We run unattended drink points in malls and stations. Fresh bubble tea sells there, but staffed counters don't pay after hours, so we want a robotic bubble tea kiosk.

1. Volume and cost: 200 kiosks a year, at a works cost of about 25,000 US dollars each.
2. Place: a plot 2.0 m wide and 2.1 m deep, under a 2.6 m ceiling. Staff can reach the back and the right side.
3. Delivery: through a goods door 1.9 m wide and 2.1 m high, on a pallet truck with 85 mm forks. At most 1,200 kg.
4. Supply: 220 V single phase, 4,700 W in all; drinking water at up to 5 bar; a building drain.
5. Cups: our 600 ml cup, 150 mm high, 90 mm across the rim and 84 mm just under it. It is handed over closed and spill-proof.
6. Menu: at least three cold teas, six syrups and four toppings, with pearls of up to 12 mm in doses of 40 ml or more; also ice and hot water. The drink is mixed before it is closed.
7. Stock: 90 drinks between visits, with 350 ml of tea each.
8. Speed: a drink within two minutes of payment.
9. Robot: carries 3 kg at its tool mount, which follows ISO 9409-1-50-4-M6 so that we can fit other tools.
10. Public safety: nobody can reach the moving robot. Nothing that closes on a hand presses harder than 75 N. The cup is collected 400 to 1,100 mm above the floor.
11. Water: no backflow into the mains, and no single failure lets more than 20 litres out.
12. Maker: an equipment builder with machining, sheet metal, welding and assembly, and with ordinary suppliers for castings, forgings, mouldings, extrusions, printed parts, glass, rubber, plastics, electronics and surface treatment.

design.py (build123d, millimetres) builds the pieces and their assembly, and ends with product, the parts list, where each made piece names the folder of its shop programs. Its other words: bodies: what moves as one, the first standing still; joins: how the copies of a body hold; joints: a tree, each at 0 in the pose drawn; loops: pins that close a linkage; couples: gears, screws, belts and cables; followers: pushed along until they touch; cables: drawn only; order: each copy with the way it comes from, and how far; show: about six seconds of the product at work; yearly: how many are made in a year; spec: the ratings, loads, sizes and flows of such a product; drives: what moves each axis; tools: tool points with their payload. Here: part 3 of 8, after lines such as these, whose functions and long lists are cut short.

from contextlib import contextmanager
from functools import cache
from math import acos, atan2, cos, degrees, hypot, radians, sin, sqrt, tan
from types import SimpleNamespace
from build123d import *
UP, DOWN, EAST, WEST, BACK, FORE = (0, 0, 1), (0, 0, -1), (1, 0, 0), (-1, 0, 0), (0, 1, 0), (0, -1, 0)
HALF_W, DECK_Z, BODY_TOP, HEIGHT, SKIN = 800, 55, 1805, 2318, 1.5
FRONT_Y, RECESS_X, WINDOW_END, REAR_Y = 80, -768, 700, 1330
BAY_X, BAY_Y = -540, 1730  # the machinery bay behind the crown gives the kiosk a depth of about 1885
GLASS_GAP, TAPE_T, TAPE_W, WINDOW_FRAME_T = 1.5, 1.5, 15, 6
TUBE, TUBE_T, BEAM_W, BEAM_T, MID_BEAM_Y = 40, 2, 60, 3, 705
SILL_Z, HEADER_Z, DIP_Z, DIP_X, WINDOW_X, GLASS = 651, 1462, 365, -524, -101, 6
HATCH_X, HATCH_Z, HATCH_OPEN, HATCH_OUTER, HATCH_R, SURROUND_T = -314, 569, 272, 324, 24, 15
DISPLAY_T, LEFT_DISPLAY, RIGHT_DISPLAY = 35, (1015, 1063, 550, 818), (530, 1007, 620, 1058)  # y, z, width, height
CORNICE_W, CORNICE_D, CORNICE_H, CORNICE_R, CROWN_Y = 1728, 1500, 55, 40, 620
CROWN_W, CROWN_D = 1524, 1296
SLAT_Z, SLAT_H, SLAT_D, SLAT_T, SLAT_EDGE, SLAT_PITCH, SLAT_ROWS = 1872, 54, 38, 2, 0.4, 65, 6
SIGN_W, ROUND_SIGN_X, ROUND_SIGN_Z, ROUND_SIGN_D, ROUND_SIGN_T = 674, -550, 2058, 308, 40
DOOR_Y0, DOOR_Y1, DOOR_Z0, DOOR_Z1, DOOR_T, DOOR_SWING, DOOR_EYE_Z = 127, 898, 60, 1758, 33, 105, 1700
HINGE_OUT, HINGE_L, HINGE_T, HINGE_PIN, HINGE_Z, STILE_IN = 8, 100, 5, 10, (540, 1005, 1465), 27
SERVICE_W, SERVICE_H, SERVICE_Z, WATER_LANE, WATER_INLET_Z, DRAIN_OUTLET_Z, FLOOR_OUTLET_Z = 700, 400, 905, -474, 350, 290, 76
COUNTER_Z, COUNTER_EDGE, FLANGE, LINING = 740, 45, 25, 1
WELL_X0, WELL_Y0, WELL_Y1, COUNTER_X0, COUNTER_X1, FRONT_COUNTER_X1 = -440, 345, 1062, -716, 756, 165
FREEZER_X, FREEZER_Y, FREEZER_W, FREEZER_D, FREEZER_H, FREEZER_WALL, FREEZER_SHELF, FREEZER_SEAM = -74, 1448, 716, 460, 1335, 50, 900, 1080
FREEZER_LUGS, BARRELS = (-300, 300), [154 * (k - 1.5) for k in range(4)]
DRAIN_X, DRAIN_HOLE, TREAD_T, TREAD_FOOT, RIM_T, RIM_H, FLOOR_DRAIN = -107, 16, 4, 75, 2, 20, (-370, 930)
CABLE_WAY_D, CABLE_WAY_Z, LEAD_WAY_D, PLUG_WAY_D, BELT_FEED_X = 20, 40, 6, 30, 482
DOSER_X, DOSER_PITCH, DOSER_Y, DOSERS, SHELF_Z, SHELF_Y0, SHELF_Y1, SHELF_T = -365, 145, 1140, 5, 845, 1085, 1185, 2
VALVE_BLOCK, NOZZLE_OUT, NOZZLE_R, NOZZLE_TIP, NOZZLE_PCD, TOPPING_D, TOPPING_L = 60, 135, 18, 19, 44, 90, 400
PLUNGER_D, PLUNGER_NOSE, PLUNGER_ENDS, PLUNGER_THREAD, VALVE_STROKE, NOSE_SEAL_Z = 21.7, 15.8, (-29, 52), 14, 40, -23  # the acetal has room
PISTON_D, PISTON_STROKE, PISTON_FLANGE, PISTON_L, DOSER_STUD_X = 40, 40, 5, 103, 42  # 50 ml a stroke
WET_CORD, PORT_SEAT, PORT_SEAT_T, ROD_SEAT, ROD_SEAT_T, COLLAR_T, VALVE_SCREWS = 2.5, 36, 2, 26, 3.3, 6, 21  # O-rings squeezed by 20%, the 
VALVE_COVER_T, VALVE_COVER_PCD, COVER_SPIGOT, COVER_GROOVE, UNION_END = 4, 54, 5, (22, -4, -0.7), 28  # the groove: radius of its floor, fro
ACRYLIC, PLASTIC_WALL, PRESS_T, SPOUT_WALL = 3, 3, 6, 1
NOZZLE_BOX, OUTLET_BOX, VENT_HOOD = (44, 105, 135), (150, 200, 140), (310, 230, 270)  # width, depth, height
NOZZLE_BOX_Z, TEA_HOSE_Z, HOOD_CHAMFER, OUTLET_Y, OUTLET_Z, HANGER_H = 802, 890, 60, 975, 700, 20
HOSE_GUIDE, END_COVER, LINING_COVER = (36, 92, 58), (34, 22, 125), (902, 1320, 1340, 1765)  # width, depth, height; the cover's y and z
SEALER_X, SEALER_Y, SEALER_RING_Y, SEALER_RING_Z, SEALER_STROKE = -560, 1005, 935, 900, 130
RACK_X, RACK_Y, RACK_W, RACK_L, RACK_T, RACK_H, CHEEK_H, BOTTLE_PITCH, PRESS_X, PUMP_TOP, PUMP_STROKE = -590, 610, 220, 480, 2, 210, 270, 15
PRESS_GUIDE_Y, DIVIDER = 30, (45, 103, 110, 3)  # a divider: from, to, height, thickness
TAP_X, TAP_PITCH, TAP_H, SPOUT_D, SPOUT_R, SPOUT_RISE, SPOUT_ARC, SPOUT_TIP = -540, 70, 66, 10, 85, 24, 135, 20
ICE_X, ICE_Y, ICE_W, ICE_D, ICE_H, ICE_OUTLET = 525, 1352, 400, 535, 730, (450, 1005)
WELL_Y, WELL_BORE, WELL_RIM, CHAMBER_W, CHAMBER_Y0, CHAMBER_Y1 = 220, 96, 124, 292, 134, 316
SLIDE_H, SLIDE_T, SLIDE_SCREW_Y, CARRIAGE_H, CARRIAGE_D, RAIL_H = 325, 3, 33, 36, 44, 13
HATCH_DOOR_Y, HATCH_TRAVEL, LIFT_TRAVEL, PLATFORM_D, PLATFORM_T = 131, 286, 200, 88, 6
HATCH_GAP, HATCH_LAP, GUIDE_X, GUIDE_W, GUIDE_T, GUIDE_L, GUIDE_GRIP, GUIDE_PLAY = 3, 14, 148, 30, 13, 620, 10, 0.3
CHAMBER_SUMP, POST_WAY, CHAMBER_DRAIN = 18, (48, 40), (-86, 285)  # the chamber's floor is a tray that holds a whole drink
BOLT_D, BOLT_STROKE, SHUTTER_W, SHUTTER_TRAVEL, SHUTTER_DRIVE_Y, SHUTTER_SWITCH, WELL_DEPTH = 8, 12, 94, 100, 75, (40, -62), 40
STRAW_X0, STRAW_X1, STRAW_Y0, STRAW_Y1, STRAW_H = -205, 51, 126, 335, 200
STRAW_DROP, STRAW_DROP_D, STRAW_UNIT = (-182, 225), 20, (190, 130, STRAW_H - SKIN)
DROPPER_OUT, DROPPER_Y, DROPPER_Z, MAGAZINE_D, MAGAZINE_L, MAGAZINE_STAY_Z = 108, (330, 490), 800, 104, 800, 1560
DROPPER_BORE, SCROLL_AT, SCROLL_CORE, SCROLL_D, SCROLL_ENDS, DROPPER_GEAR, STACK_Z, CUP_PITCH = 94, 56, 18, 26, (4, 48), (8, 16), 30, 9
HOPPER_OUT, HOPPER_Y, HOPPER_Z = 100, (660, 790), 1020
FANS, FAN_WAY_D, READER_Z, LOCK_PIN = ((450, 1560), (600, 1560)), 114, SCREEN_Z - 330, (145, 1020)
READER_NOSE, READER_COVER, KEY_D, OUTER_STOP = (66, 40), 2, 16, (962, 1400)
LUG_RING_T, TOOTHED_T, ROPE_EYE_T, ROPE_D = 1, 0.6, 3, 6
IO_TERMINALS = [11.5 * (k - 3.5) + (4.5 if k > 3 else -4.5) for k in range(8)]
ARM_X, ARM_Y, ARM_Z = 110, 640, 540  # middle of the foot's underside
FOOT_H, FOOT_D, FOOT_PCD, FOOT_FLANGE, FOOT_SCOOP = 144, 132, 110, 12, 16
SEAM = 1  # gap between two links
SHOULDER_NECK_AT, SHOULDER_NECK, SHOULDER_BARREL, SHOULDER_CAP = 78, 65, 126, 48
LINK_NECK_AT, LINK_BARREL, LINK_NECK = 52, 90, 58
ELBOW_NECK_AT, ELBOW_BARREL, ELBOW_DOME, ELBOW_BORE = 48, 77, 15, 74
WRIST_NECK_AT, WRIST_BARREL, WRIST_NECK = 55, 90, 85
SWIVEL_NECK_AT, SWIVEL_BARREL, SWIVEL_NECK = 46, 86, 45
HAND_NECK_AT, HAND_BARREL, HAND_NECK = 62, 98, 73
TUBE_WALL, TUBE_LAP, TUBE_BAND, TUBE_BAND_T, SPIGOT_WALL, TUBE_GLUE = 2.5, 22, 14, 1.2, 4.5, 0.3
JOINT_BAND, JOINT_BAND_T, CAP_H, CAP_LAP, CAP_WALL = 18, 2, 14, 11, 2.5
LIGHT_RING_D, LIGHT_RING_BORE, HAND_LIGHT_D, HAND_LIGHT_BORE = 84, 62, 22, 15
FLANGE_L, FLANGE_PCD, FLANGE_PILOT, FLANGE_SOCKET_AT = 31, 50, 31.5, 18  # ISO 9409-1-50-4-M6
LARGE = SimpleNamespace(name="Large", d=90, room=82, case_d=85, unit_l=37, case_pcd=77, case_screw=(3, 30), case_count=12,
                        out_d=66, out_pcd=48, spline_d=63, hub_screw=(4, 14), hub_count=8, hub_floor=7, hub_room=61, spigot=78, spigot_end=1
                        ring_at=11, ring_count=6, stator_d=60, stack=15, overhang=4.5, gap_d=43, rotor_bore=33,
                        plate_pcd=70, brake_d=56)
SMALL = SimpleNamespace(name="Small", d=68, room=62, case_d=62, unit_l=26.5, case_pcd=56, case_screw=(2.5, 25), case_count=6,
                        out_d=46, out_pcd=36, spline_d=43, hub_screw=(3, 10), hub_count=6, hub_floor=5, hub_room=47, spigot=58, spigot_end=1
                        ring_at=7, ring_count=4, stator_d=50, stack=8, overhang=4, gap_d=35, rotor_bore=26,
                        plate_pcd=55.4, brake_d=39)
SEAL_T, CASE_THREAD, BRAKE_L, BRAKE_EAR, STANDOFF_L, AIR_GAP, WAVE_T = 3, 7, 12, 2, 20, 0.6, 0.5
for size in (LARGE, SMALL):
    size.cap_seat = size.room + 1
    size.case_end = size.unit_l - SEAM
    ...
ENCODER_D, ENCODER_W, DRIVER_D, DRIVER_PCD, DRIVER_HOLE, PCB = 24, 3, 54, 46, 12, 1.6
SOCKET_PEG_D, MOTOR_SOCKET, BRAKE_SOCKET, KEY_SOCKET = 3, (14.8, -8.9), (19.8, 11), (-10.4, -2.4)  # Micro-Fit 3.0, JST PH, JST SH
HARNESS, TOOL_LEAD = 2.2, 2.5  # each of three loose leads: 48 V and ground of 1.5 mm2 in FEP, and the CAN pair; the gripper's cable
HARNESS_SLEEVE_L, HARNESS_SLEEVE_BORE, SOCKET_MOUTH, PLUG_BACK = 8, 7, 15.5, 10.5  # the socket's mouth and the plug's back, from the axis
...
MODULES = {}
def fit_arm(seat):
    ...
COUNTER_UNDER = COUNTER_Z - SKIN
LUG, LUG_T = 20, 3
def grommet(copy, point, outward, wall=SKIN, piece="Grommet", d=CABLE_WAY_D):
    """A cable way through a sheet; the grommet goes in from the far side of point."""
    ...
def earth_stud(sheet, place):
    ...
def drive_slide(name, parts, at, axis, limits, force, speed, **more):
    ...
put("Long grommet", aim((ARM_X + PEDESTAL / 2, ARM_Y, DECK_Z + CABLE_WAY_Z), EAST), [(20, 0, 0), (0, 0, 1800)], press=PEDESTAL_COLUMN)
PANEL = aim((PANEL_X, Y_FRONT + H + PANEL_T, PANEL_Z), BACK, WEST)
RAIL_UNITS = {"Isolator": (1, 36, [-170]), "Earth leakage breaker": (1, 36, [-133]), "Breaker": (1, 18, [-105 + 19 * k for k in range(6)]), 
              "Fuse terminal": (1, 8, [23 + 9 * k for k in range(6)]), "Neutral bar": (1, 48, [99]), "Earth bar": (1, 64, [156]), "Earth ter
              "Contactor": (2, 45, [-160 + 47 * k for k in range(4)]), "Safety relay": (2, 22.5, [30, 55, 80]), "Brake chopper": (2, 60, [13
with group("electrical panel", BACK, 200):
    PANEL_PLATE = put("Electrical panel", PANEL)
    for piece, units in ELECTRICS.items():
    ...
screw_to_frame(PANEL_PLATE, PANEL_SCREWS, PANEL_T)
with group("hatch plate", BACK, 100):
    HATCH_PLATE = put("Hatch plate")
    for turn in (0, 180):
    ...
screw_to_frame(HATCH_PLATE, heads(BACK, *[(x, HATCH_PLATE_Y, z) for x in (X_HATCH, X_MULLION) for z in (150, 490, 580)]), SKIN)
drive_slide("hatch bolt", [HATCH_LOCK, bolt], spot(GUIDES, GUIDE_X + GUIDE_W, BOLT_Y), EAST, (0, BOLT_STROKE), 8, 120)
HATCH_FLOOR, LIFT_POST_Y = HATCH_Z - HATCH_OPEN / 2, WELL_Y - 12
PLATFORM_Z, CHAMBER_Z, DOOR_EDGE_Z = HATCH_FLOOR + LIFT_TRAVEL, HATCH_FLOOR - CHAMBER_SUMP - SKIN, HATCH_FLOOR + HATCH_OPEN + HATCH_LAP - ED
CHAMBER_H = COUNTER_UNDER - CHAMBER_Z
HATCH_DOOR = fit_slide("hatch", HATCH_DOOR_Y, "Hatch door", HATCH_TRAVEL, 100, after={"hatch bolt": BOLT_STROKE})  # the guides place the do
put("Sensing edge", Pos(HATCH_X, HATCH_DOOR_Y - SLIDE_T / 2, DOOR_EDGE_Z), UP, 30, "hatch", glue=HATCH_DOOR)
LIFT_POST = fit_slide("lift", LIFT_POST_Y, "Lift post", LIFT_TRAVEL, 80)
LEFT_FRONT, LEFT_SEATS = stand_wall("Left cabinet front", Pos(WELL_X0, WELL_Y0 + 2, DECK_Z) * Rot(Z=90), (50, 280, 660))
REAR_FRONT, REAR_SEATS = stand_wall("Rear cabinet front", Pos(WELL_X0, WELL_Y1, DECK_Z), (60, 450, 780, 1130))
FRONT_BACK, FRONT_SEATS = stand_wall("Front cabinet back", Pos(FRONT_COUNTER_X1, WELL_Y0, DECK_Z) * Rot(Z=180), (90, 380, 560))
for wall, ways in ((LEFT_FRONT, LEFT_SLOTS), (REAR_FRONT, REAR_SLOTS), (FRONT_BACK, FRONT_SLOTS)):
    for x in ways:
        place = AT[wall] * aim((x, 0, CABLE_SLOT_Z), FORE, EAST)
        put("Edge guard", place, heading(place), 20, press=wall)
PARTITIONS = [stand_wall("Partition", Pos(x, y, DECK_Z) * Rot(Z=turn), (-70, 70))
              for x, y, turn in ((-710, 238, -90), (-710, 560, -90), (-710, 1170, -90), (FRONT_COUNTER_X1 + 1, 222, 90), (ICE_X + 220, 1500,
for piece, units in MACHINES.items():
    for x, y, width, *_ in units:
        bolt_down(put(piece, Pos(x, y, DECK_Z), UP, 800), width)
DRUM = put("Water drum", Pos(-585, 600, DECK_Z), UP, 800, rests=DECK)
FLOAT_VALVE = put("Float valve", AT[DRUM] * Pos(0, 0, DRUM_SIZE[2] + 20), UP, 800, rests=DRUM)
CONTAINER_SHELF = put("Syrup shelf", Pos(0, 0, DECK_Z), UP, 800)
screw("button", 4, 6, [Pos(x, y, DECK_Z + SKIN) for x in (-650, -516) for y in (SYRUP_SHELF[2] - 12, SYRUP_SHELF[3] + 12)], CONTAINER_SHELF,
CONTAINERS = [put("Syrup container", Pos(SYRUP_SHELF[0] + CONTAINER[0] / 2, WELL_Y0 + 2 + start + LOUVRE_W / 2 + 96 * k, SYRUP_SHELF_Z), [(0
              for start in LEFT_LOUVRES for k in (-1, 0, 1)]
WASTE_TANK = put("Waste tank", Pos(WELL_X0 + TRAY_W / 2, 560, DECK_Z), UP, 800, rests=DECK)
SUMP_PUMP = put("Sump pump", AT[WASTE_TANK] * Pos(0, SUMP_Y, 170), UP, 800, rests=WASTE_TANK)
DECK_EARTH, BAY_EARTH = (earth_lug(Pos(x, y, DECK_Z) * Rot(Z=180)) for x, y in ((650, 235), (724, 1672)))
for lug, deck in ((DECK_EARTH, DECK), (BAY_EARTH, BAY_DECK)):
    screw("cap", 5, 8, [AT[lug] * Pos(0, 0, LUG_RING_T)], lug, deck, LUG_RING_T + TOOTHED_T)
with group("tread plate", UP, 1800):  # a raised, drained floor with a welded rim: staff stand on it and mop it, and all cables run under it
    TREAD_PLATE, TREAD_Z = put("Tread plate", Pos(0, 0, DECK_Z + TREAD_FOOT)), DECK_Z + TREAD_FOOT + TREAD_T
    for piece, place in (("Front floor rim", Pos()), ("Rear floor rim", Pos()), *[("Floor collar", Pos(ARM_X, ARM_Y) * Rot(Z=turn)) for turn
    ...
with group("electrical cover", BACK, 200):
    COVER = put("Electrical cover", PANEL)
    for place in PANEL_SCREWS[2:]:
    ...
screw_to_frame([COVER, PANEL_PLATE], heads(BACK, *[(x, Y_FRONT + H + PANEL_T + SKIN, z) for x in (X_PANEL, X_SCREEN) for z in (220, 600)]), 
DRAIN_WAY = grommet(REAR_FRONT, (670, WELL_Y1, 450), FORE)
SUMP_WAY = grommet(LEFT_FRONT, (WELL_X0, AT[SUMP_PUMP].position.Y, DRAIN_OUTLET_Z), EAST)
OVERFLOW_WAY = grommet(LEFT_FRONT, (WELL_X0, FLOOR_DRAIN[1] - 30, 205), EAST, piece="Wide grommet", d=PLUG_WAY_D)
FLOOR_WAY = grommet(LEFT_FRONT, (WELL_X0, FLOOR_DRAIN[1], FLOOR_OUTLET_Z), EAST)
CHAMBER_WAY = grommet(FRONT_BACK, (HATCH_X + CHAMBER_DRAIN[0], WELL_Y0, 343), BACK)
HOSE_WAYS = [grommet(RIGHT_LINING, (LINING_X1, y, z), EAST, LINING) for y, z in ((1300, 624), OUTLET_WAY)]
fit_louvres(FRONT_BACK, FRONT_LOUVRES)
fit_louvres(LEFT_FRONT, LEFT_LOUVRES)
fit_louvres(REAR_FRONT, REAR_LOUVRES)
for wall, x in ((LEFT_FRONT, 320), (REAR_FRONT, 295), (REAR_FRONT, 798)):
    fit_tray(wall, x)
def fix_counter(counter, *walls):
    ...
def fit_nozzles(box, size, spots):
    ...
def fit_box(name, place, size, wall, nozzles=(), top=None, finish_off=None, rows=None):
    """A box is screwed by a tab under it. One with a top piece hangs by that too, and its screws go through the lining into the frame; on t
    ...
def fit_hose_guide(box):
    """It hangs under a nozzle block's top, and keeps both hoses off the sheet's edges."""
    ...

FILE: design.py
def fit_doser(k, shelf):
    """At rest the plug joins hopper and piston, and the plunger's nose seals the tip. The plug turns and shuts the hopper off, the plunger lifts, and the piston
    pushes the dose out; then all go back, and the piston draws the next. Without air, the spring in its cylinder shuts the plunger.
    With two knurled nuts off, the whole doser lifts out for washing."""
    place = Pos(DOSER_X + k * DOSER_PITCH, DOSER_Y, SHELF_Z + PISTON_FLANGE)
    name, plug_name, piston_name = (f"topping {part} {k + 1}" for part in ("valve", "plug", "piston"))
    port = place * Pos(0, 0, VALVE_BLOCK / 2)
    outlet = port * aim((0, -VALVE_BLOCK / 2, 0), FORE, EAST)
    nozzle, corners = port * Pos(0, -NOZZLE_OUT, 0), [(x * VALVE_SCREWS, y * VALVE_SCREWS) for x in (-1, 1) for y in (-1, 1)]
    studs = [place * Pos(x, 0, -PISTON_FLANGE) for x in (-DOSER_STUD_X, DOSER_STUD_X)]
    for stud in studs:
        clinch(shelf, stud, "Stainless stud", wall=SHELF_T)
    with group(f"doser {k + 1}", UP, PISTON_L + 20):
        valve = put("Valve block", port)
        with group(f"topping outlet {k + 1}", FORE, 40):  # it is welded apart from the block, whose bore stays true
            cover = put("Valve cover", outlet)
            union = put("Clamp union", port, FORE, 40, weld=cover)
            spout = put("Topping nozzle", nozzle, FORE, 40, weld=union)
            stretch_on("Cover O-ring", outlet * Pos(0, 0, sum(COVER_GROOVE[1:]) / 2), "kiosk", cover)
        screw("hexagon", 3, 8, [outlet * Pos(*polar(VALVE_COVER_PCD / 2, angle), VALVE_COVER_T) for angle in (30, 150, 210, 330)], cover, valve, VALVE_COVER_T)
        turner, plug = put_unit(["Rotary actuator", ("Rotary plug", plug_name)], port, BACK, 80)
        screw("cap", 4, 16, [port * aim((25 * s, VALVE_BLOCK / 2 + 8, 14 * s), BACK) for s in (1, -1)], turner, valve, 8)
        put("Plunger O-ring", nozzle * Pos(0, 0, 35 - ROD_SEAT_T / 2), UP, 20)
        with group(name, UP, 130):
            cylinder, ram = put_unit(["Valve cylinder", ("Valve cylinder rod", name)], nozzle)
            stretch_on("Nose O-ring", nozzle * Pos(0, 0, NOSE_SEAL_Z), name, put("Valve plunger", nozzle, DOWN, 30, name))
        screw("cap", 4, 16, [nozzle * p for p in bolt_circle(NOZZLE_PCD, 4, 29, DOWN, 45)], spout, cylinder, 6)
        put("Port O-ring", place * Pos(0, 0, VALVE_BLOCK + PORT_SEAT_T / 2), UP, 20)
        collar = put("Topping collar", place * Pos(0, 0, VALVE_BLOCK), UP, 40)
        screw("hexagon", 5, 12, [place * Pos(x, y, VALVE_BLOCK + COLLAR_T) for x, y in corners], collar, valve, COLLAR_T, 13,
              lambda head: (2 * (head.position.X - place.position.X), 2 * (head.position.Y - DOSER_Y), 0))
        tube = put("Topping cylinder", place * Pos(0, 0, VALVE_BLOCK + 62), UP, 40, weld=collar)
        put("Topping lid", AT[tube] * Pos(0, 0, TOPPING_L), UP, 30, rests=tube)
        put("Port O-ring", place * Pos(0, 0, -PORT_SEAT_T / 2), DOWN, 20)
        pump, piston = put_unit(["Dosing piston", ("Dosing piston ram", piston_name)], place, DOWN, 30)
        screw("button", 5, 10, [place * aim((x, y, -PISTON_FLANGE), DOWN) for x, y in corners], pump, valve, PISTON_FLANGE)
    for stud in studs:
        hole(pump, stud * Pos(0, 0, PISTON_FLANGE), "clear", 5, 0, PISTON_FLANGE)
        put("Knurled nut", stud * Pos(0, 0, PISTON_FLANGE), UP, 25)
    drive_slide(name, [cylinder, ram], spot(nozzle), UP, (0, VALVE_STROKE), 110, 150)
    drive_slide(piston_name, [pump, piston], spot(place, z=-50), UP, (0, PISTON_STROKE), 250, 100)
    joint(plug_name, "hinge", "kiosk", plug_name, spot(port), BACK, (0, 90))
    DRIVES.append({"joint": plug_name, "by": [turner, plug], "rated": 1.5, "peak": 1.5, "speed": 360})


with group("rear counter", UP, 250):
    REAR_COUNTER = put("Rear counter")
    ICE_WAY = grommet(REAR_COUNTER, (700, WELL_Y1 + 52, COUNTER_Z), UP)
    ICE_WATER, ICE_DRAIN = (grommet(REAR_COUNTER, (x, 1204, COUNTER_Z), UP) for x in (630, DRAIN_WAY[0]))
    DOSER_WAYS = [grommet(REAR_COUNTER, (DOSER_X + k * DOSER_PITCH, DOSER_Y, COUNTER_Z), UP) for k in range(DOSERS)]
fix_counter(REAR_COUNTER, (REAR_FRONT, REAR_SEATS[3:]), *PARTITIONS[4:6])
screw("tapping", 4.2, 9.5, heads(FORE, *[(-380 + 180 * k, WELL_Y1 - SKIN, COUNTER_Z - COUNTER_EDGE + 12) for k in range(6)]), REAR_COUNTER, REAR_FRONT, SKIN)
with group("topping bank", UP, 60):
    SHELF = put("Doser shelf")
    for k in range(DOSERS):
        fit_doser(k, SHELF)
    for k in range(DOSERS - 1):
        box = fit_box("Nozzle block", Pos(DOSER_X + (k + 0.5) * DOSER_PITCH, SHELF_Y0, NOZZLE_BOX_Z) * Rot(Z=180), NOZZLE_BOX, SHELF, finish_off=fit_hose_guide)
        fit_nozzles(box, NOZZLE_BOX, (-10, 10))
    end_cover = put("End cover", Pos(WELL_X0 + 5, SHELF_Y0, NOZZLE_BOX_Z - 12), WEST, 60)
    screw("tapping", 4.2, 9.5, [AT[end_cover] * aim((END_COVER[0] / 2, SHELF_T, z), BACK) for z in (12, 40)], SHELF, end_cover, SHELF_T, 20)
screw("tapping", 4.2, 13, [Pos(x, WELL_Y1 + 11, COUNTER_Z + SHELF_T) for x in (-400, -110, 255)], [SHELF, REAR_COUNTER], REAR_FRONT, SHELF_T + SKIN)
screw("tapping", 4.2, 9.5, [Pos(DOSER_X + (k + 0.5) * DOSER_PITCH, SHELF_Y1 + 14, COUNTER_Z + SHELF_T) for k in range(DOSERS - 1)], SHELF, REAR_COUNTER, SHELF_T)
fit_box("Outlet box", Pos(LINING_X1 - LINING, OUTLET_Y, OUTLET_Z) * Rot(Z=90), OUTLET_BOX, RIGHT_LINING, (-30, 0, 30), "Outlet box top")
ICE_MAKER, *_ = put_unit(["Ice maker", "Ice maker front", "Ice maker display"], Pos(ICE_X, ICE_Y, COUNTER_Z), UP, 200)
screw("tapping", 4.2, 9.5, [AT[ICE_MAKER] * Pos(s * (ICE_W + LUG) / 2, -150, LUG_T) for s in (1, -1)], ICE_MAKER, REAR_COUNTER, LUG_T)
fit_box("Vent hood", Pos(ICE_X, Y_BAY - H - LINING, 1510) * Rot(Z=180), VENT_HOOD, REAR_LINING, top="Vent hood hanger", rows=Z_TOP - Z_MID)

RACK = Pos(RACK_X, RACK_Y, COUNTER_Z)
FOLLOWERS = []
with group("left counter", [(0, 0, 30), (3, -3, 0), (0, 0, 1100)]):
    LEFT_COUNTER = put("Left counter")
    SEALER_WAY = grommet(LEFT_COUNTER, (SEALER_X, 1210, COUNTER_Z), UP)
    PRESS_WAYS = [grommet(LEFT_COUNTER, spot(RACK, PRESS_X, BOTTLE_PITCH * (k - 1)), UP) for k in range(3)]
    for k in range(6):
        place = Pos(TAP_X, RACK_Y + TAP_PITCH * (k - 2.5), COUNTER_Z)
        hole(LEFT_COUNTER, place, "clear", 12, 0, SKIN)
        tap = put("Spout tap", place, UP, 40)
        put("Thin nut", place * aim((0, 0, -SKIN), DOWN), DOWN, 30)
        put("Spout", place * Pos(0, 0, TAP_H - 10), UP, 30, weld=tap)
    sealer, tray, *_ = put_unit(["Sealer", ("Sealer tray", "sealer tray"), "Sealer display", "Sealer reels", "Sealer knobs"], Pos(SEALER_X, SEALER_Y, COUNTER_Z))
    screw("button", 6, 10, [AT[sealer] * aim((x, y, -SKIN), DOWN) for x in (-80, 80) for y in (160, 235)], LEFT_COUNTER, sealer, SKIN)
    drive_slide("sealer tray", [sealer, tray], (SEALER_X, SEALER_RING_Y, SEALER_RING_Z), BACK, (0, SEALER_STROKE), 30, 100)
    with group("bottle rack", UP, 300):
        stand, shelf = put("Rack stand", RACK), RACK * Pos(0, 0, RACK_H)
        with group("bottle tray", UP, 60):
            tray = put("Bottle tray", shelf)
            for y in (-BOTTLE_PITCH / 2, BOTTLE_PITCH / 2):
                put("Bottle divider", shelf * Pos(0, y, SKIN), UP, 30, weld=tray)
        for k in range(3):
            name, place = f"syrup press {k + 1}", shelf * Pos(0, BOTTLE_PITCH * (k - 1), SKIN)
            bottle, head, _ = put_unit(["Syrup bottle", ("Pump head", f"pump {k + 1}"), "Pump cap"], place * Pos(24, 0, 0), UP, 320)
            JOINS.append([bottle, tray, "rests"])
            cylinder, ram = put_unit(["Press cylinder", ("Press cylinder rod", name)], place * Pos(PRESS_X, 0, 0), UP, 320)
            screw("button", 5, 10, [AT[cylinder] * aim((0, y, -RACK_T - SKIN), DOWN) for y in (-PRESS_GUIDE_Y, PRESS_GUIDE_Y)], [stand, tray], cylinder, RACK_T + SKIN)
            plate = put("Press plate", AT[cylinder] * Pos(0, 0, PUMP_TOP), UP, 30, name)
            screw("button", 6, 16, [AT[plate] * Pos(0, y, PRESS_T) for y in (-PRESS_GUIDE_Y, PRESS_GUIDE_Y)], plate, ram, PRESS_T)
            drive_slide(name, [cylinder, ram], spot(AT[cylinder]), UP, (-PUMP_STROKE, 0), 100, 60)
            joint(f"pump {k + 1}", "slide", "kiosk", f"pump {k + 1}", spot(AT[bottle]), UP, (-PUMP_STROKE, 0))
            FOLLOWERS.append({"joint": f"pump {k + 1}", "between": [head, plate], "toward": 1})
    screw("tapping", 4.2, 9.5, [RACK * aim((x, y * (RACK_L / 2 - 14), -SKIN), DOWN) for x in (-70, 90) for y in (1, -1)], LEFT_COUNTER, stand, SKIN)

fix_counter(LEFT_COUNTER, (LEFT_FRONT, LEFT_SEATS), *[(wall, seats[:1]) for wall, seats in PARTITIONS[1:3]])  # a third partition stands under the sealer

with group("front counter", UP, 400):
    FRONT_COUNTER = put("Front counter")
    put("Cup well", Pos(HATCH_X, WELL_Y, COUNTER_Z), UP, 80, weld=FRONT_COUNTER)
    STRAW_BOX = put("Straw box", Pos(0, 0, COUNTER_Z), UP, 60, weld=FRONT_COUNTER)
    STRAW_WAY = grommet(FRONT_COUNTER, (-120, 280, COUNTER_Z), UP)
    # A shutter closes the well over the lowered cup before the hatch is unlocked
    well, parked = Pos(HATCH_X, WELL_Y, COUNTER_UNDER), 4 - SHUTTER_TRAVEL
    SHUTTER_DRIVE, runner = put_unit(["Shutter drive", ("Shutter carriage", "shutter")], well * Pos(parked, SHUTTER_DRIVE_Y, 0), DOWN, 60)
    screw("button", 4, 8, [AT[SHUTTER_DRIVE] * Pos(x, 0, SKIN) for x in (-25, -parked, SHUTTER_TRAVEL + 50)], FRONT_COUNTER, SHUTTER_DRIVE, SKIN)
    shutter = put("Well shutter", Pos(HATCH_X + parked, WELL_Y, COUNTER_Z - WELL_DEPTH - 1 - SLIDE_T), DOWN, 30, "shutter")
    screw("button", 4, 8, [AT[shutter] * aim((x, SHUTTER_DRIVE_Y, 0), DOWN) for x in (-12, 12)], shutter, runner, SLIDE_T)
    drive_slide("shutter", [SHUTTER_DRIVE, runner], spot(AT[SHUTTER_DRIVE], z=-20), EAST, (0, SHUTTER_TRAVEL), 30, 125, brake=True)  # its screw locks itself
    SHUTTER_SENSOR = put("Shutter switch", well * Pos(*SHUTTER_SWITCH, 0), DOWN, 60)
    screw("button", 3, 6, [AT[SHUTTER_SENSOR] * Pos(x, 0, SKIN) for x in (-6, 6)], FRONT_COUNTER, SHUTTER_SENSOR, SKIN)
    with group("hatch chamber", DOWN, 80):
        CHAMBER = put("Hatch chamber", Pos(HATCH_X, 0, CHAMBER_Z))
        sides = [put("Chamber side", AT[CHAMBER] * Pos(0, (CHAMBER_Y0 + CHAMBER_Y1) / 2, 0) * Rot(Z=turn), way, 30, weld=CHAMBER) for turn, way in ((0, EAST), (180, WEST))]
        for turn in (0, 180):
            put("Chamber collar", AT[CHAMBER] * Pos(0, WELL_Y, SKIN) * Rot(Z=turn), UP, 30, weld=CHAMBER)
        hole(CHAMBER, AT[CHAMBER] * Pos(*CHAMBER_DRAIN, SKIN), "bore", DRAIN_HOLE, 0, SKIN)
        CHAMBER_TAIL = put("Chamber drain", AT[CHAMBER] * Pos(*CHAMBER_DRAIN, 0), DOWN, 20, weld=CHAMBER)
        CURTAINS = []
        for wall, sign in zip(sides, (1, -1)):
            place = aim((HATCH_X + sign * (CHAMBER_W / 2 - SKIN), CHAMBER_Y0 + 12, HATCH_Z), (-sign, 0, 0), UP)
            CURTAINS.append(put("Light curtain", place, heading(place), 30))
            screw("button", 3, 6, [place * aim((x, 0, -SKIN), DOWN) for x in (-100, 100)], wall, CURTAINS[-1], SKIN)
            hole(wall, place * Pos(-120, 0, 0), "bore", LEAD_WAY_D, 0, SKIN)  # its lead leaves by its back
    for wall in sides:
        screw("tapping", 4.2, 9.5, [AT[wall] * Pos(CHAMBER_W / 2 + 13, y, CHAMBER_H + SKIN) for y in (-73, 73)], FRONT_COUNTER, wall, SKIN)
    dispenser = put("Straw dispenser", Pos(STRAW_DROP[0] + STRAW_UNIT[0] / 2 - 12, STRAW_DROP[1], COUNTER_Z), UP, 220)
    screw("button", 4, 8, [AT[dispenser] * aim((x, 0, -SKIN), DOWN) for x in (0, 75)], FRONT_COUNTER, dispenser, SKIN)
    lid = put("Straw box cover", Pos(0, 0, COUNTER_Z), UP, 220)
    screw("button", 4, 8, [Pos(x, y, COUNTER_Z + STRAW_H) for x, y in ((-150, 172), (-20, 172))], lid, dispenser, SKIN)
    for x, way in ((STRAW_X0, WEST), (STRAW_X1, EAST)):
        screw("tapping", 4.2, 9.5, heads(way, *[(x, y, COUNTER_Z + STRAW_H - 14) for y in (160, 300)]), STRAW_BOX, lid, SKIN)
fix_counter(FRONT_COUNTER, (FRONT_BACK, FRONT_SEATS[::2]), PARTITIONS[0], PARTITIONS[3])
PLATFORM = put("Lift platform", Pos(HATCH_X, WELL_Y, PLATFORM_Z), UP, 200, "lift")
screw("flat", 4, 12, [AT[PLATFORM] * Pos(x, 2, PLATFORM_T) for x in (-11, 11)], PLATFORM, LIFT_POST, PLATFORM_T)

FLANGE_COPY, FINGERS = fit_arm(SEAT)
HELD_CUP = put("Cup", Pos(spot(TOOL, 0, FINGER_H / 2, CUP_REACH)), UP, 200, "cup")
RIM_ON_PLATFORM = PLATFORM_Z + PLATFORM_T + CUP_H
# The cup hangs by its collar on the fingers; once they open, it stands on the platform and sinks with it. It is free
joint("cup", "slide", "tool", "cup", spot(AT[HELD_CUP]), UP, (RIM_ON_PLATFORM - LIFT_TRAVEL - AT[HELD_CUP].position.Z, 160), comes_out=True, lifts_off=True,
      holds_by=[FINGERS[0], HELD_CUP], after={"grip": GRIP_RANGE[1], "lift": -LIFT_TRAVEL})

# ---- Glazing, rear panel, ceiling
GLASS_Y, GLASS_X = FRONT_Y + SKIN - TAPE_T - GLASS, RECESS_X + SKIN - TAPE_T - GLASS
put("Corner cover", way=(-0.7, -0.7, 0), travel=10, glue="Corner post-1")


def glaze(name, frame, way, seats):
    """A pane stands on two blocks on the belt, and is bonded all round to its frame; a push from outside presses it on."""
    tape = put(name + " glazing tape", way=way, glue=frame)
    for belt, point, lying in seats:
        put("Setting block", aim(point, UP, lying), UP, 30, glue=belt)
    return put(name + " glass", way=way, glue=tape)


FRONT_GLASS = glaze("Front", FRONT_FRAME, FORE, [(BELT[run], (x, GLASS_Y + 1, z), EAST) for run, x, z in ((0, -660, SILL_Z), (2, -190, DIP_Z))])
glaze("Left", LEFT_FRAME, WEST, [(SIDE_BELT, (GLASS_X + 1, y, SILL_Z), BACK) for y in (260, 550)])
put("Notice plate", Pos(0, GLASS_Y, 0), FORE, glue=FRONT_GLASS)
with group("hatch surround", FORE):
    HATCH = aim((HATCH_X, GLASS_Y, HATCH_Z), FORE, EAST)
    surround = put("Hatch surround", HATCH, glue=FRONT_GLASS)
    sleeve = put("Hatch sleeve", HATCH, BACK, 80, glue=surround)
    put("Sleeve trim", Pos(HATCH_X, HATCH_DOOR_Y - SLIDE_T - HATCH_GAP, HATCH_FLOOR + HATCH_OPEN), BACK, 20, glue=sleeve)
# The freezer slides in and out through the back
FREEZER = put("Freezer", Pos(FREEZER_X, FREEZER_Y, DECK_Z), [(0, 0, 3), (0, 700, 0)])
screw("cap", 5, 8, [AT[FREEZER] * Pos(x, (FREEZER_D + LUG) / 2, LUG_T) for x in FREEZER_LUGS], FREEZER, BAY_DECK, LUG_T)
for x in BARRELS:
    put("Tea barrel", Pos(FREEZER_X + x, FREEZER_Y, DECK_Z + FREEZER_SHELF), [(0, 0, 3), (0, 500, 0)], rests=FREEZER)
put("Freezer door", AT[FREEZER], BACK, 300, magnet=FREEZER)
FREEZER_LID, _ = put_unit(["Freezer lid", "Freezer handle"], Pos(FREEZER_X, FREEZER_Y, DECK_Z + FREEZER_H), [(0, 0, 3), (0, 700, 0)])
JOINS.append([FREEZER_LID, FREEZER, "rests"])
with group("rear panel", BACK):
    REAR_PANEL = put("Rear panel")
    panel_fitting("Mains gland", REAR_PANEL, aim((700, BAY_Y, 130), BACK))
    WATER_INLET = panel_fitting("Inlet valve", REAR_PANEL, aim((WATER_LANE, BAY_Y - SKIN, WATER_INLET_Z), FORE, EAST))  # shut, it leaves no hose in the kiosk under pressure
    DRAIN_OUTLET, FLOOR_OUTLET = (panel_fitting("Bulkhead union", REAR_PANEL, aim((WATER_LANE, BAY_Y, z), BACK)) for z in (DRAIN_OUTLET_Z, FLOOR_OUTLET_Z))
    REAR_EARTH = earth_stud(REAR_PANEL, aim((740, BAY_Y - SKIN, 260), FORE, DOWN))
    hang_panel("Service panel", REAR_PANEL, aim((FREEZER_X, BAY_Y, SERVICE_Z), BACK, WEST), SERVICE_W, SERVICE_H, 42)  # the barrels are changed through it
screw_to_frame(REAR_PANEL, heads(BACK, *[(x, BAY_Y, z) for x in (X_BAY, X_RIGHT) for z in (220, 950, 1740)]), SKIN, "security tapping")
with group("ceiling", UP):
    CEILING = put("Ceiling", Pos(0, 0, FRAME_TOP))
    ATTIC_WAY = grommet(CEILING, (560, 300, BODY_TOP), UP)
    for x in (-400, 300):
        for y in (420, 950):
            hole(CEILING, Pos(x, y, BODY_TOP), "bore", 55, 0, SKIN)
            put("Downlight", Pos(x, y, FRAME_TOP), DOWN, 60, clamp=CEILING)
    camera, _ = put_unit(["Camera", "Camera eye"], Pos(520, 1000, FRAME_TOP), DOWN, 60)
    screw("button", 4, 8, [AT[camera] * Pos(x, 0, SKIN) for x in (-30, 30)], CEILING, camera, SKIN)
CEILING_SCREWS = heads(UP, *[(x, y, BODY_TOP) for x in (X_LEFT, X_RIGHT) for y in (400, 1150)], (100, Y_FRONT, BODY_TOP), (-620, Y_REAR, BODY_TOP))
screw_to_frame(CEILING, CEILING_SCREWS, SKIN)
with group("bay roof", UP):
    BAY_ROOF = put("Bay roof", Pos(0, 0, FRAME_TOP))
    FAN_WAY = grommet(BAY_ROOF, (ICE_X, 1460, BODY_TOP), UP)
    for x, y in FANS:
        fan = put("Exhaust fan", Pos(x, y, BODY_TOP), UP, 60)
        hole(BAY_ROOF, AT[fan], "bore", FAN_WAY_D, 0, SKIN)
        screw("button", 4, 8, [AT[fan] * aim((u, v, -SKIN), DOWN) for u in (-52.5, 52.5) for v in (-52.5, 52.5)], BAY_ROOF, fan, SKIN)
screw_to_frame(BAY_ROOF, heads(UP, (X_BAY, 1550, BODY_TOP), (X_RIGHT, 1450, BODY_TOP), (-200, Y_BAY, BODY_TOP), (400, Y_BAY, BODY_TOP)), SKIN)

# ---- Crown
CROWN, CROWN_Z0, CROWN_Z1 = Pos(0, CROWN_Y, 0), BODY_TOP + CORNICE_H, HEIGHT - CORNICE_H
FASCIA_H = CORNICE_H - 2 * SKIN


def fit_cornice(under, over, z, seat=()):
    low = put(under, CROWN * Pos(0, 0, z), weld=seat)
    strips = [put("Cornice fascia", CROWN * Pos(0, 0, z + CORNICE_H / 2) * turn, weld=low) for turn in (Rot(), Rot(Z=180), Rot(X=180), Rot(Y=180))]
    return low, put(over, CROWN * Pos(0, 0, z + CORNICE_H - SKIN), weld=strips)


with group("crown", UP, 300):
    SOFFIT, ledge = fit_cornice("Cornice soffit", "Cornice plate", BODY_TOP)
    walls = [put(piece, CROWN * Pos(0, 0, CROWN_Z0) * Rot(Z=turn), weld=ledge) for piece, turn in (("Crown front", 0), ("Crown back", 180))]
    eave, _ = fit_cornice("Cornice plate", "Roof", CROWN_Z1, walls)
    put("Centre sign", CROWN * Pos(0, 0, CROWN_Z0), FORE, weld=[walls[0], ledge])
    for row in range(SLAT_ROWS):
        for turn, way in ((Rot(), WEST), (Rot(Y=180), EAST)):
            place = CROWN * Pos(0, 0, SLAT_Z + SLAT_H / 2 + row * SLAT_PITCH) * turn
            slat = put("Slat", place, way, 900)
            for wall, head in ((0, aim((-SIGN_W / 2 - 50, SKIN - CROWN_D / 2, 0), BACK)), (1, aim((SKIN - CROWN_W / 2, 300, 0), EAST)), (1, aim((-80, CROWN_D / 2 - SKIN, 0), FORE))):
                screw("tapping", 4.2, 9.5, [place * head], walls[wall], slat, SKIN, 250)
    ROUND_SIGN = aim((ROUND_SIGN_X, CROWN_Y - CROWN_D / 2 - SLAT_D, ROUND_SIGN_Z), FORE, EAST)
    gap = SLAT_Z + 2.5 * SLAT_PITCH + SLAT_H / 2 - ROUND_SIGN_Z
    bush(ROUND_SIGN * Pos(0, gap, -SLAT_D), (walls[0], SKIN))
    with group("round sign", FORE, 100):
        back = put("Round sign back", ROUND_SIGN)
        rim = put("Round sign rim", ROUND_SIGN, FORE, 60, weld=back)
    screw("tapping", 4.2, 50, [ROUND_SIGN * Pos(x, gap, SKIN) for x in (-100, 100)], back, walls[0], SKIN + SLAT_D)
    put("Round sign lamp", ROUND_SIGN * Pos(0, 0, SKIN), FORE, 60, glue=back)
    put("Round sign face", ROUND_SIGN * Pos(0, 0, ROUND_SIGN_T - ACRYLIC), FORE, 60, glue=rim)  # smoked like the menu's diffuser: dark by day, and the lamp shines through
    CROWN_LIGHTS = []  # each strip's sheet, and where its lead leaves it
    for host, z in ((SOFFIT, BODY_TOP), (eave, CROWN_Z1)):
        for x in (-1, 1):
            for piece, point, lying, end in (("Long light strip", (x * (CORNICE_W / 2 - 22), CROWN_Y, z), BACK, -630), ("Light strip", (x * 585, CROWN_Y - CORNICE_D / 2 + 30, z), EAST, -210 * x)):
                CROWN_LIGHTS.append((host, spot(AT[put(piece, aim(point, DOWN, lying), DOWN, 20, glue=host)], end)))
for place in CEILING_SCREWS:
    hole(SOFFIT, place * Pos(0, 0, SKIN), "bore", 12, 0, SKIN)
screw("tapping", 4.2, 9.5, heads(DOWN, *[(x, y, FRAME_TOP) for x in (-660, 660) for y in (200, 640, 900)], (100, 1200, FRAME_TOP)), CEILING, SOFFIT, SKIN, 90,
      lambda place: (0, (DOOR_Y0 + DOOR_Y1) / 2 - place.position.Y, 0))

# ---- Staff door: it carries the right display, the cup magazines and the granule hoppers
DOOR = aim((HALF_W, (DOOR_Y0 + DOOR_Y1) / 2, (DOOR_Z0 + DOOR_Z1) / 2), WEST, FORE)
DOOR_W, DOOR_H, LINER_X, LINER_PLAY = DOOR_Y1 - DOOR_Y0, DOOR_Z1 - DOOR_Z0, HALF_W - DOOR_T, 1.5  # the play lies at the bottom and at the hinge edge
LOCK_TAB = LINING_X1 - LINER_X  # the face that the lock is screwed to
STILE, STILE_Y, STILE_Z0 = (TUBE, DOOR_T - 2 * SKIN, BEAM_T), DOOR_Y1 - STILE_IN, DOOR_Z0 + 12
STILE_L, DOOR_HEAD_L = DOOR_H - 24, STILE_Y - H - DOOR_Y0 - 20
DOOR_LOCK = put("Door lock", Pos(LINER_X, Y_FRONT + H, LOCK_PIN[1]), BACK, 60)
screw_to_frame(DOOR_LOCK, [AT[DOOR_LOCK] * aim((LOCK_TAB - 4, -H, z), WEST) for z in (-27, 27)], 4, travel=40, then=lambda _: (0, 120, 0))
KEY = aim((HALF_W, Y_FRONT, LOCK_PIN[1]), EAST, UP)  # with the key, staff get in when the power is off; turning it opens the lock's switch
for wall, start, end in ((PILLAR, 0, SKIN), ("Latch post-1", SKIN, SKIN + TUBE)):
    hole(wall, KEY, "bore", KEY_D + 0.5, start, end)
put("Key release", KEY, EAST, 80)
FRAME_EYE = put("Rope eye", aim((LINING_X1, 620, Z_TOP), WEST, DOWN), [(-40, 0, 0), (0, 0, -150), (400, 0, 0)])  # a rope that gives takes the door's swing before the hinges' stops do
screw_to_frame(FRAME_EYE, [AT[FRAME_EYE] * Pos(0, 0, ROPE_EYE_T)], ROPE_EYE_T, "button", 6, 10, then=lambda _: (0, 0, -400))
# Shut, the door is held by a bolt inside the lock, which is not drawn
joint("staff door", "hinge", "kiosk", "staff door", (HALF_W + HINGE_OUT, DOOR_Y1 + 1, DOOR_Z0), UP, (0, DOOR_SWING), holds_by="hand")

with group("staff door", EAST, 400):
    DOOR_SKIN = put("Door skin", DOOR, body="staff door")
    DOOR_STILE = put("Door stile", aim((HALF_W - DOOR_T / 2, STILE_Y, STILE_Z0), UP, BACK), WEST, 60, "staff door", weld=DOOR_SKIN)
    DOOR_HEAD = put("Door head", aim((HALF_W - DOOR_T / 2, STILE_Y - H, DOOR_EYE_Z), FORE, UP), WEST, 60, "staff door", weld=[DOOR_SKIN, DOOR_STILE])
    SKIN_EARTH = earth_stud(DOOR_SKIN, aim((HALF_W - SKIN, 740, 500), WEST, BACK))  # its head lies behind the display
    fit_screen("Right display", aim((HALF_W, *RIGHT_DISPLAY[:2]), EAST, BACK), DOOR_SKIN, "staff door")
    handle = put("Door handle", aim((HALF_W, DOOR_Y0 + 45, 1020), EAST, UP), EAST, 60, "staff door")
    screw("button", 5, 10, [AT[handle] * aim((x, 0, -SKIN), DOWN) for x in (-60, 60)], DOOR_SKIN, handle, SKIN)
    with group("door liner", WEST, 100):
        LINER = put("Door liner", DOOR * Pos(LINER_PLAY / 2, LINER_PLAY / 2, DOOR_T) * Rot(X=180), body="staff door")
        DOOR_WAY = grommet(LINER, (LINER_X, 820, 560), WEST)
        pin = put("Lock pin", aim((LINER_X, *LOCK_PIN), WEST), WEST, 30, "staff door")
        screw("button", 6, 10, [aim((LINER_X + SKIN, *LOCK_PIN), EAST)], LINER, pin, SKIN)
        DOOR_EARTH, EARTH_WAY = earth_stud(LINER, aim((LINER_X, 780, 560), WEST, DOWN)), grommet(LINER, (LINER_X, 820, 500), WEST)
        put("Cable clip", aim((LINER_X + SKIN, RIGHT_DISPLAY[0], 780), EAST, BACK), EAST, 30, "staff door", glue=LINER)  # for the display's lead
        for k, y in enumerate(DROPPER_Y):
            place, name = Pos(LINER_X - DROPPER_OUT, y, DROPPER_Z), f"cup dropper {k + 1}"
            axes = [place * Rot(Z=45 + 90 * n) * Pos(SCROLL_AT, 0, 0) for n in range(4)]
            dropper, gear, *scrolls = put_unit([("Cup dropper", "staff door"), ("Cup dropper ring", name),
                                                *[("Cup dropper scroll", f"{name} scroll {n}", axis) for n, axis in enumerate(axes, 1)]], place, WEST, 60)
            screw("button", 5, 10, [place * aim((DROPPER_OUT + SKIN, s * 45, 45), EAST) for s in (1, -1)], LINER, dropper, SKIN)
            joint(name, "hinge", "staff door", name, spot(place), UP)
            DRIVES.append({"joint": name, "by": [dropper, gear], "rated": 1, "peak": 2, "speed": 40})
            for scroll in scrolls:  # one turn of the scrolls lets the lowest cup go
                joint(body_of(scroll), "hinge", "staff door", body_of(scroll), spot(AT[scroll]), UP)
                COUPLES.append({"follows": body_of(scroll), "drive": name, "ratio": 2 * SCROLL_AT / SCROLL_CORE + 1, "between": [gear, scroll], "unit": True})
            stack = put("Cup stack", place * Pos(0, 0, STACK_Z), UP, 200, f"cup stack {k + 1}")  # its lowest rim lies on the scrolls' ledges
            joint(body_of(stack), "slide", "staff door", body_of(stack), spot(AT[stack]), UP, (0, 160), comes_out=True, lifts_off=True, holds_by=[scrolls[0], stack])
            put("Cup magazine", place * Pos(0, 0, 65), UP, 800, "staff door", rests=dropper)
            stay = put("Magazine stay", Pos(LINER_X, y, MAGAZINE_STAY_Z), UP, 150, "staff door")
            screw("tapping", 4.2, 9.5, [AT[stay] * aim((SKIN, s * 45, -16), EAST) for s in (1, -1)], LINER, stay, SKIN)
        for k, y in enumerate(HOPPER_Y):
            place, name = Pos(LINER_X - HOPPER_OUT, y, HOPPER_Z), f"granule wheel {k + 1}"
            box, wheel, *_ = put_unit([("Hopper drive", "staff door"), ("Hopper wheel", name), ("Hopper", "staff door"), ("Hopper lid", "staff door")], place, WEST, 60)
            screw("button", 5, 10, [place * aim((HOPPER_OUT + SKIN, s * 35, 20), EAST) for s in (1, -1)], LINER, box, SKIN)
            joint(name, "hinge", "staff door", name, spot(place), EAST)
            DRIVES.append({"joint": name, "by": [box, wheel], "rated": 1, "peak": 2, "speed": 120})
    # Screwed along the top, the latch edge and the stile, skin and liner bend as one box
    screw("tapping", 2.9, 9.5, heads(UP, *[(HALF_W - 17, y, DOOR_Z1) for y in (160, 400, 640, 860)]), DOOR_SKIN, LINER, SKIN)
    screw("tapping", 2.9, 9.5, heads(FORE, *[(HALF_W - 17, DOOR_Y0, LOCK_PIN[1] + 85 + 170 * k) for k in range(-6, 4)]), DOOR_SKIN, LINER, SKIN)
    screw("button", 5, 10, heads(WEST, *[(LINER_X, STILE_Y, z) for z in (130, 420, 770, 1240, 1630)]), LINER, DOOR_STILE, SKIN)
    DOOR_EYE = put("Rope eye", aim((LINER_X, 620, DOOR_EYE_Z), WEST, DOWN), WEST, 30, "staff door")
    screw("button", 6, 16, [AT[DOOR_EYE] * Pos(0, 0, ROPE_EYE_T)], [DOOR_EYE, LINER], DOOR_HEAD, ROPE_EYE_T + SKIN)
for z in HINGE_Z:
    leaf, flap = put_unit(["Hinge leaf", ("Hinge flap", "staff door")], Pos(HALF_W + HINGE_OUT, DOOR_Y1 + 1, z), EAST, 60)
    for half, skin, tube, y in ((leaf, RIGHT_SKIN, "Hinge post-1", Y_HINGE), (flap, DOOR_SKIN, DOOR_STILE, STILE_Y)):
        screw("security", 6, 12, heads(EAST, *[(HALF_W + HINGE_T, y, z + 36 * k) for k in (-1, 0, 1)]), [half, skin], tube, HINGE_T + SKIN)


# ======================================================================== Cables and hoses

CABLES, BEND = [], 3.4  # bend radius, in diameters
FLOOR, LOOM_Y, WAY_Z, TERMINAL_H = DECK_Z + 6, PANEL.position.Y + 90, DECK_Z + 40, 10


def cable(d, *way, finish="black rubber", bend=BEND):
    """A run through corners, each rounded; a name among them says which body carries those that follow."""
    corners, body = [], "kiosk"
    for item in way:
        if isinstance(item, str):
            body = item
        else:
            corners.append((body, Vector(item)))
    legs = [b - a for (_, a), (_, b) in zip(corners, corners[1:])]
    through = [[corners[0][0], tuple(corners[0][1]), tuple(legs[0].normalized())]]
    for (body, corner), before, after in zip(corners[1:], legs, legs[1:]):
        reach = bend * d * tan(radians(before.get_angle(after)) / 2)
        for leg, sign in ((before, -1), (after, 1)):
            point = corner + leg.normalized() * sign * reach
            if min((point - Vector(through[-1][1])).length, (point - corners[-1][1]).length) > 0.5:
                through.append([body, tuple(point), tuple(leg.normalized())])
    CABLES.append({"d": d, "finish": finish, "through": [*through, [corners[-1][0], tuple(corners[-1][1]), tuple(legs[-1].normalized())]]})


def cable_hole(copy, point, outward, d=LEAD_WAY_D, wall=SKIN):
    hole(copy, aim(point, outward), "bore", d, 0, wall)
    return point


# ---- Arm: 48 V and CAN go from board to board, through the hollow shafts and the necks

def in_joint(module, x, y, depth):
    return spot(module.frame, x, y, -depth)


def over_board(module):
    return module.size.board_at + PCB + 3


def through_shaft(module, shift):
    """From the hub's side along the axis to one plug on the joint's board; the three leads lie side by side."""
    high = over_board(module)
    return [module.mate, in_joint(module, shift, 0, 0), module.body, in_joint(module, shift, 0, high), in_joint(module, shift, -PLUG_BACK, high)]


def to_neck(module, neck_at, shift):
    """From the other plug round the board's edge, and out through the window into the neck."""
    size = module.size
    high, edge, low = over_board(module), DRIVER_D / 2 + (4 if size is LARGE else 0), size.brake_at + 4
    way = [(shift, PLUG_BACK, high), (shift, shift, high), (edge, shift, high), (edge, shift, low), (size.d / 2 + 6, shift, neck_at if size is SMALL and neck_at < low else low)]
    return [module.body, *[in_joint(module, *point) for point in way]]


def reverse(way):
    """The same corners from the other end."""
    runs = []
    for item in way:
        if isinstance(item, str):
            runs.append([item])
        else:
            runs[-1].insert(1, item)
    return [item for run in reversed(runs) for item in run]


BASE, SHOULDER, ELBOW_JOINT, WRIST, SWIVEL, ROLL = MODULES.values()
ARM_FEED = spot(AT["Arm controller-1"], 60, -10, 55)
cable(9, ARM_FEED, (ARM_FEED[0], LOOM_Y + 8, ARM_FEED[2]), *[(ARM_FEED[0], y, FLOOR) for y in (LOOM_Y + 8, ARM_Y - 80)], *[(x, ARM_Y, DECK_Z + CABLE_WAY_Z) for x in (ARM_FEED[0], ARM_X)], (ARM_X, ARM_Y, ARM_Z - 200))
FUSE_IN, FUSE_OUT = (spot(AT["Tool fuse-1"], FLANGE_PILOT / 2 - 4, y) for y in (-2, 2))
TOOL_PINS = spot(TOOL, SMALL.d / 2 - 5, 0, FLANGE_SOCKET_AT - FLANGE_L)
# Each joint's twist spreads from the grip in its board over the whole run to the next board; the leads bow slack in the foot and in the elbow
for shift, colour in ((-HARNESS, "#c02020"), (0, "#303030"), (HARNESS, "#8c8e90")):
    runs = ([(ARM_X, ARM_Y, ARM_Z - 200), *[in_joint(BASE, shift, y, -z) for y, z in ((0, FOOT_H), (28, FOOT_H - 40), (0, 50))], *through_shaft(BASE, shift)],
            [*to_neck(BASE, SHOULDER_NECK_AT, shift)[:-2], in_joint(BASE, DRIVER_D / 2 + 4, shift, SHOULDER_NECK_AT), *through_shaft(SHOULDER, shift)],
            [*to_neck(SHOULDER, LINK_NECK_AT, shift), *reverse(to_neck(ELBOW_JOINT, LINK_NECK_AT, -shift))],
            [*reverse(through_shaft(ELBOW_JOINT, shift)), *[spot(ELBOW, x, shift, z) for x, z in ((0, 20), (-22, ELBOW_NECK_AT), (0, ELBOW_BARREL - 4), (30, ELBOW_NECK_AT), (LINK_NECK + TUBE_LAP, ELBOW_NECK_AT))],
             *reverse(to_neck(WRIST, WRIST_NECK_AT, shift))],
            [*reverse(through_shaft(WRIST, shift)), *reverse(to_neck(SWIVEL, SWIVEL_NECK_AT, shift))],
            [*reverse(through_shaft(SWIVEL, shift)), in_joint(ROLL, HAND_NECK - 10, shift, HAND_NECK_AT), *reverse(to_neck(ROLL, HAND_NECK_AT, shift))],
            [*reverse(through_shaft(ROLL, shift)), in_joint(ROLL, shift, 0, -SEAM - FLANGE_SOCKET_AT), FUSE_IN if shift < 0 else TOOL_PINS])
    for way in runs:
        cable(HARNESS, *way, finish=colour + " rubber")
cable(TOOL_LEAD, "tool", FUSE_OUT, spot(TOOL, 9, 0, FLANGE_SOCKET_AT - FLANGE_L), TOOL_PINS)


def from_key_socket(module, *way, shift=0):
    """From the socket for keys and lights on a joint's board."""
    x, y, top = KEY_SOCKET[0], shift - KEY_SOCKET[1], module.size.board_at + PCB
    return [module.body, *[in_joint(module, *point) for point in ((x, y, top), (x, y, top + 10), *way)]]


for shift, colour in ((0.6, "#e0c020 rubber"), (-0.6, "black rubber")):  # the teach button's pair goes through the roll shaft beside the harness
    cable(1.2, *from_key_socket(ROLL, (shift, 2.4, SMALL.board_at + PCB + 10), shift=shift), "tool", in_joint(ROLL, shift, 2.4, 0), in_joint(ROLL, shift, 2.4, -SEAM - FLANGE_SOCKET_AT),
          spot(AT["Teach button-1"], shift, 0, -12), finish=colour)
cable(4, "tool", *[spot(TOOL, GRIP_D / 2 + x, 0, z) for x, z in ((24, FLANGE_SOCKET_AT - FLANGE_L), (50, FLANGE_SOCKET_AT - FLANGE_L), (50, GRIP_SOCKET_AT), (24, GRIP_SOCKET_AT))])
cable(TOOL_LEAD, "tool", spot(TOOL, GRIP_D / 2 - 5, 0, GRIP_SOCKET_AT), spot(TOOL, SERVO_D / 2, 0, GRIP_SOCKET_AT))
LAMP_R, LAMP_Z = (LIGHT_RING_D + LIGHT_RING_BORE) / 4, SHOULDER_BARREL + SHOULDER_CAP
cable_hole(BASE.cap, in_joint(BASE, -LAMP_R, 0, LAMP_Z), UP, 4, 3)
cable_hole(ROLL.cap, in_joint(ROLL, 0, 0, HAND_BARREL + CAP_H), heading(J6, z=-1), 4, CAP_WALL)
for shift, colour in ((0.7, "#c02020 rubber"), (-0.7, "black rubber")):  # each light has two pairs: 12 V with its data, and ground with its key's contact
    cable(1.3, *from_key_socket(BASE, (-LAMP_R, shift, LAMP_Z - 20), (-LAMP_R, shift, LAMP_Z), shift=shift), finish=colour)
    cable(1.3, *from_key_socket(ROLL, (0, shift, HAND_BARREL), (0, shift, HAND_BARREL + CAP_H), shift=2 * shift), finish=colour)
for module in MODULES.values():  # phases and brake, through the notch in the board
    size = module.size
    notch, top, rim, back = DRIVER_D / 2 - 2.7, size.board_at + PCB, size.brake_d / 2, size.brake_at + BRAKE_L
    phases = [[(MOTOR_SOCKET[0] + 2 * k, -MOTOR_SOCKET[1], top), (MOTOR_SOCKET[0] + 2 * k, -MOTOR_SOCKET[1], top + 6), (notch, 0.6 + 1.2 * k, top + 6), (notch, 0.6 + 1.2 * k, back + 7), (rim + 2, LEAD_Y + 1.3 * k, back + 1),
               (rim + 2, LEAD_Y + 1.3 * k, size.brake_at), (size.stator_d / 2 - 3.5, LEAD_Y + 1.3 * k, size.floor - 1)] for k in (-1, 0, 1)]
    coil = [(BRAKE_SOCKET[0], -BRAKE_SOCKET[1], top), (BRAKE_SOCKET[0], -BRAKE_SOCKET[1], top + 6), (notch, -1.8, top + 6), (notch, -1.8, back + 5), (rim - 3, -5, back)]
    for way, colour in zip((*phases, coil), ("#c02020", "#e0c020", "#2050b0", "#303030")):
        cable(1.2, module.body, *[in_joint(module, *point) for point in way], finish=colour + " rubber")


# ---- Panel and floor
def under_rail(copy, x=0):
    """From a rail unit's lower terminal, down inside the cover to the deck."""
    if RAIL_UNITS[piece_of(copy)][0] == 1:
        start = spot(AT[copy], x, -42, 38)
        return [start, (start[0], LOOM_Y, FLOOR)]
    start = spot(AT[copy], x, -42, 40)
    return [start, (start[0], start[1], start[2] - 16), (start[0], LOOM_Y, start[2] - 66), (start[0], LOOM_Y, FLOOR)]


def off_face(copy, x, y, z):
    """From the face of a unit on the panel, down inside the cover to the deck."""
    start = spot(AT[copy], x, y, z)
    return [start, (start[0], LOOM_Y + 8, start[2]), (start[0], LOOM_Y + 8, FLOOR)]

def output(board, k):
    return off_face(f"Output board-{board}", IO_TERMINALS[k - 1], 33, PCB + TERMINAL_H)


def run(way, y, *rest):
    """On along the deck to y, and from there through further corners."""
    return [*way, (way[-1][0], y, FLOOR), *rest]


def link(d, a, b, out=LOOM_Y - 8, **finish):
    """A wire between two terminals on the panel; each is a point on a unit's face, or the corners from a terminal to the wiring in front of the units."""
    way = lambda end: end if isinstance(end, list) else [end, (end[0], out, end[2])]
    cable(d, *way(a), *way(b)[::-1], **finish)


def rail_face(copy, y, x=0):
    return spot(AT[copy], x, y, 50)


def lower(copy, x=0):
    """The upper rail's units are wired from below and from above, so that the cover lies close over them."""
    return [spot(AT[copy], x, y, 30) for y in (-42, -63)]


def upper(copy, x=0):
    """Over the unit, and down behind the rail."""
    return [spot(AT[copy], x, y, z) for y, z in ((42, 30), (63, 30), (63, -22), (-63, -22), (-63, 30))]


EARTH, NEUTRAL, BUS = "#70b030 rubber", "#3070d0 rubber", "#7040a0 rubber"
EARTH_WAYS, NEUTRAL_WAYS = iter(range(-30, 31, 4)), iter(range(-22, 23, 4))
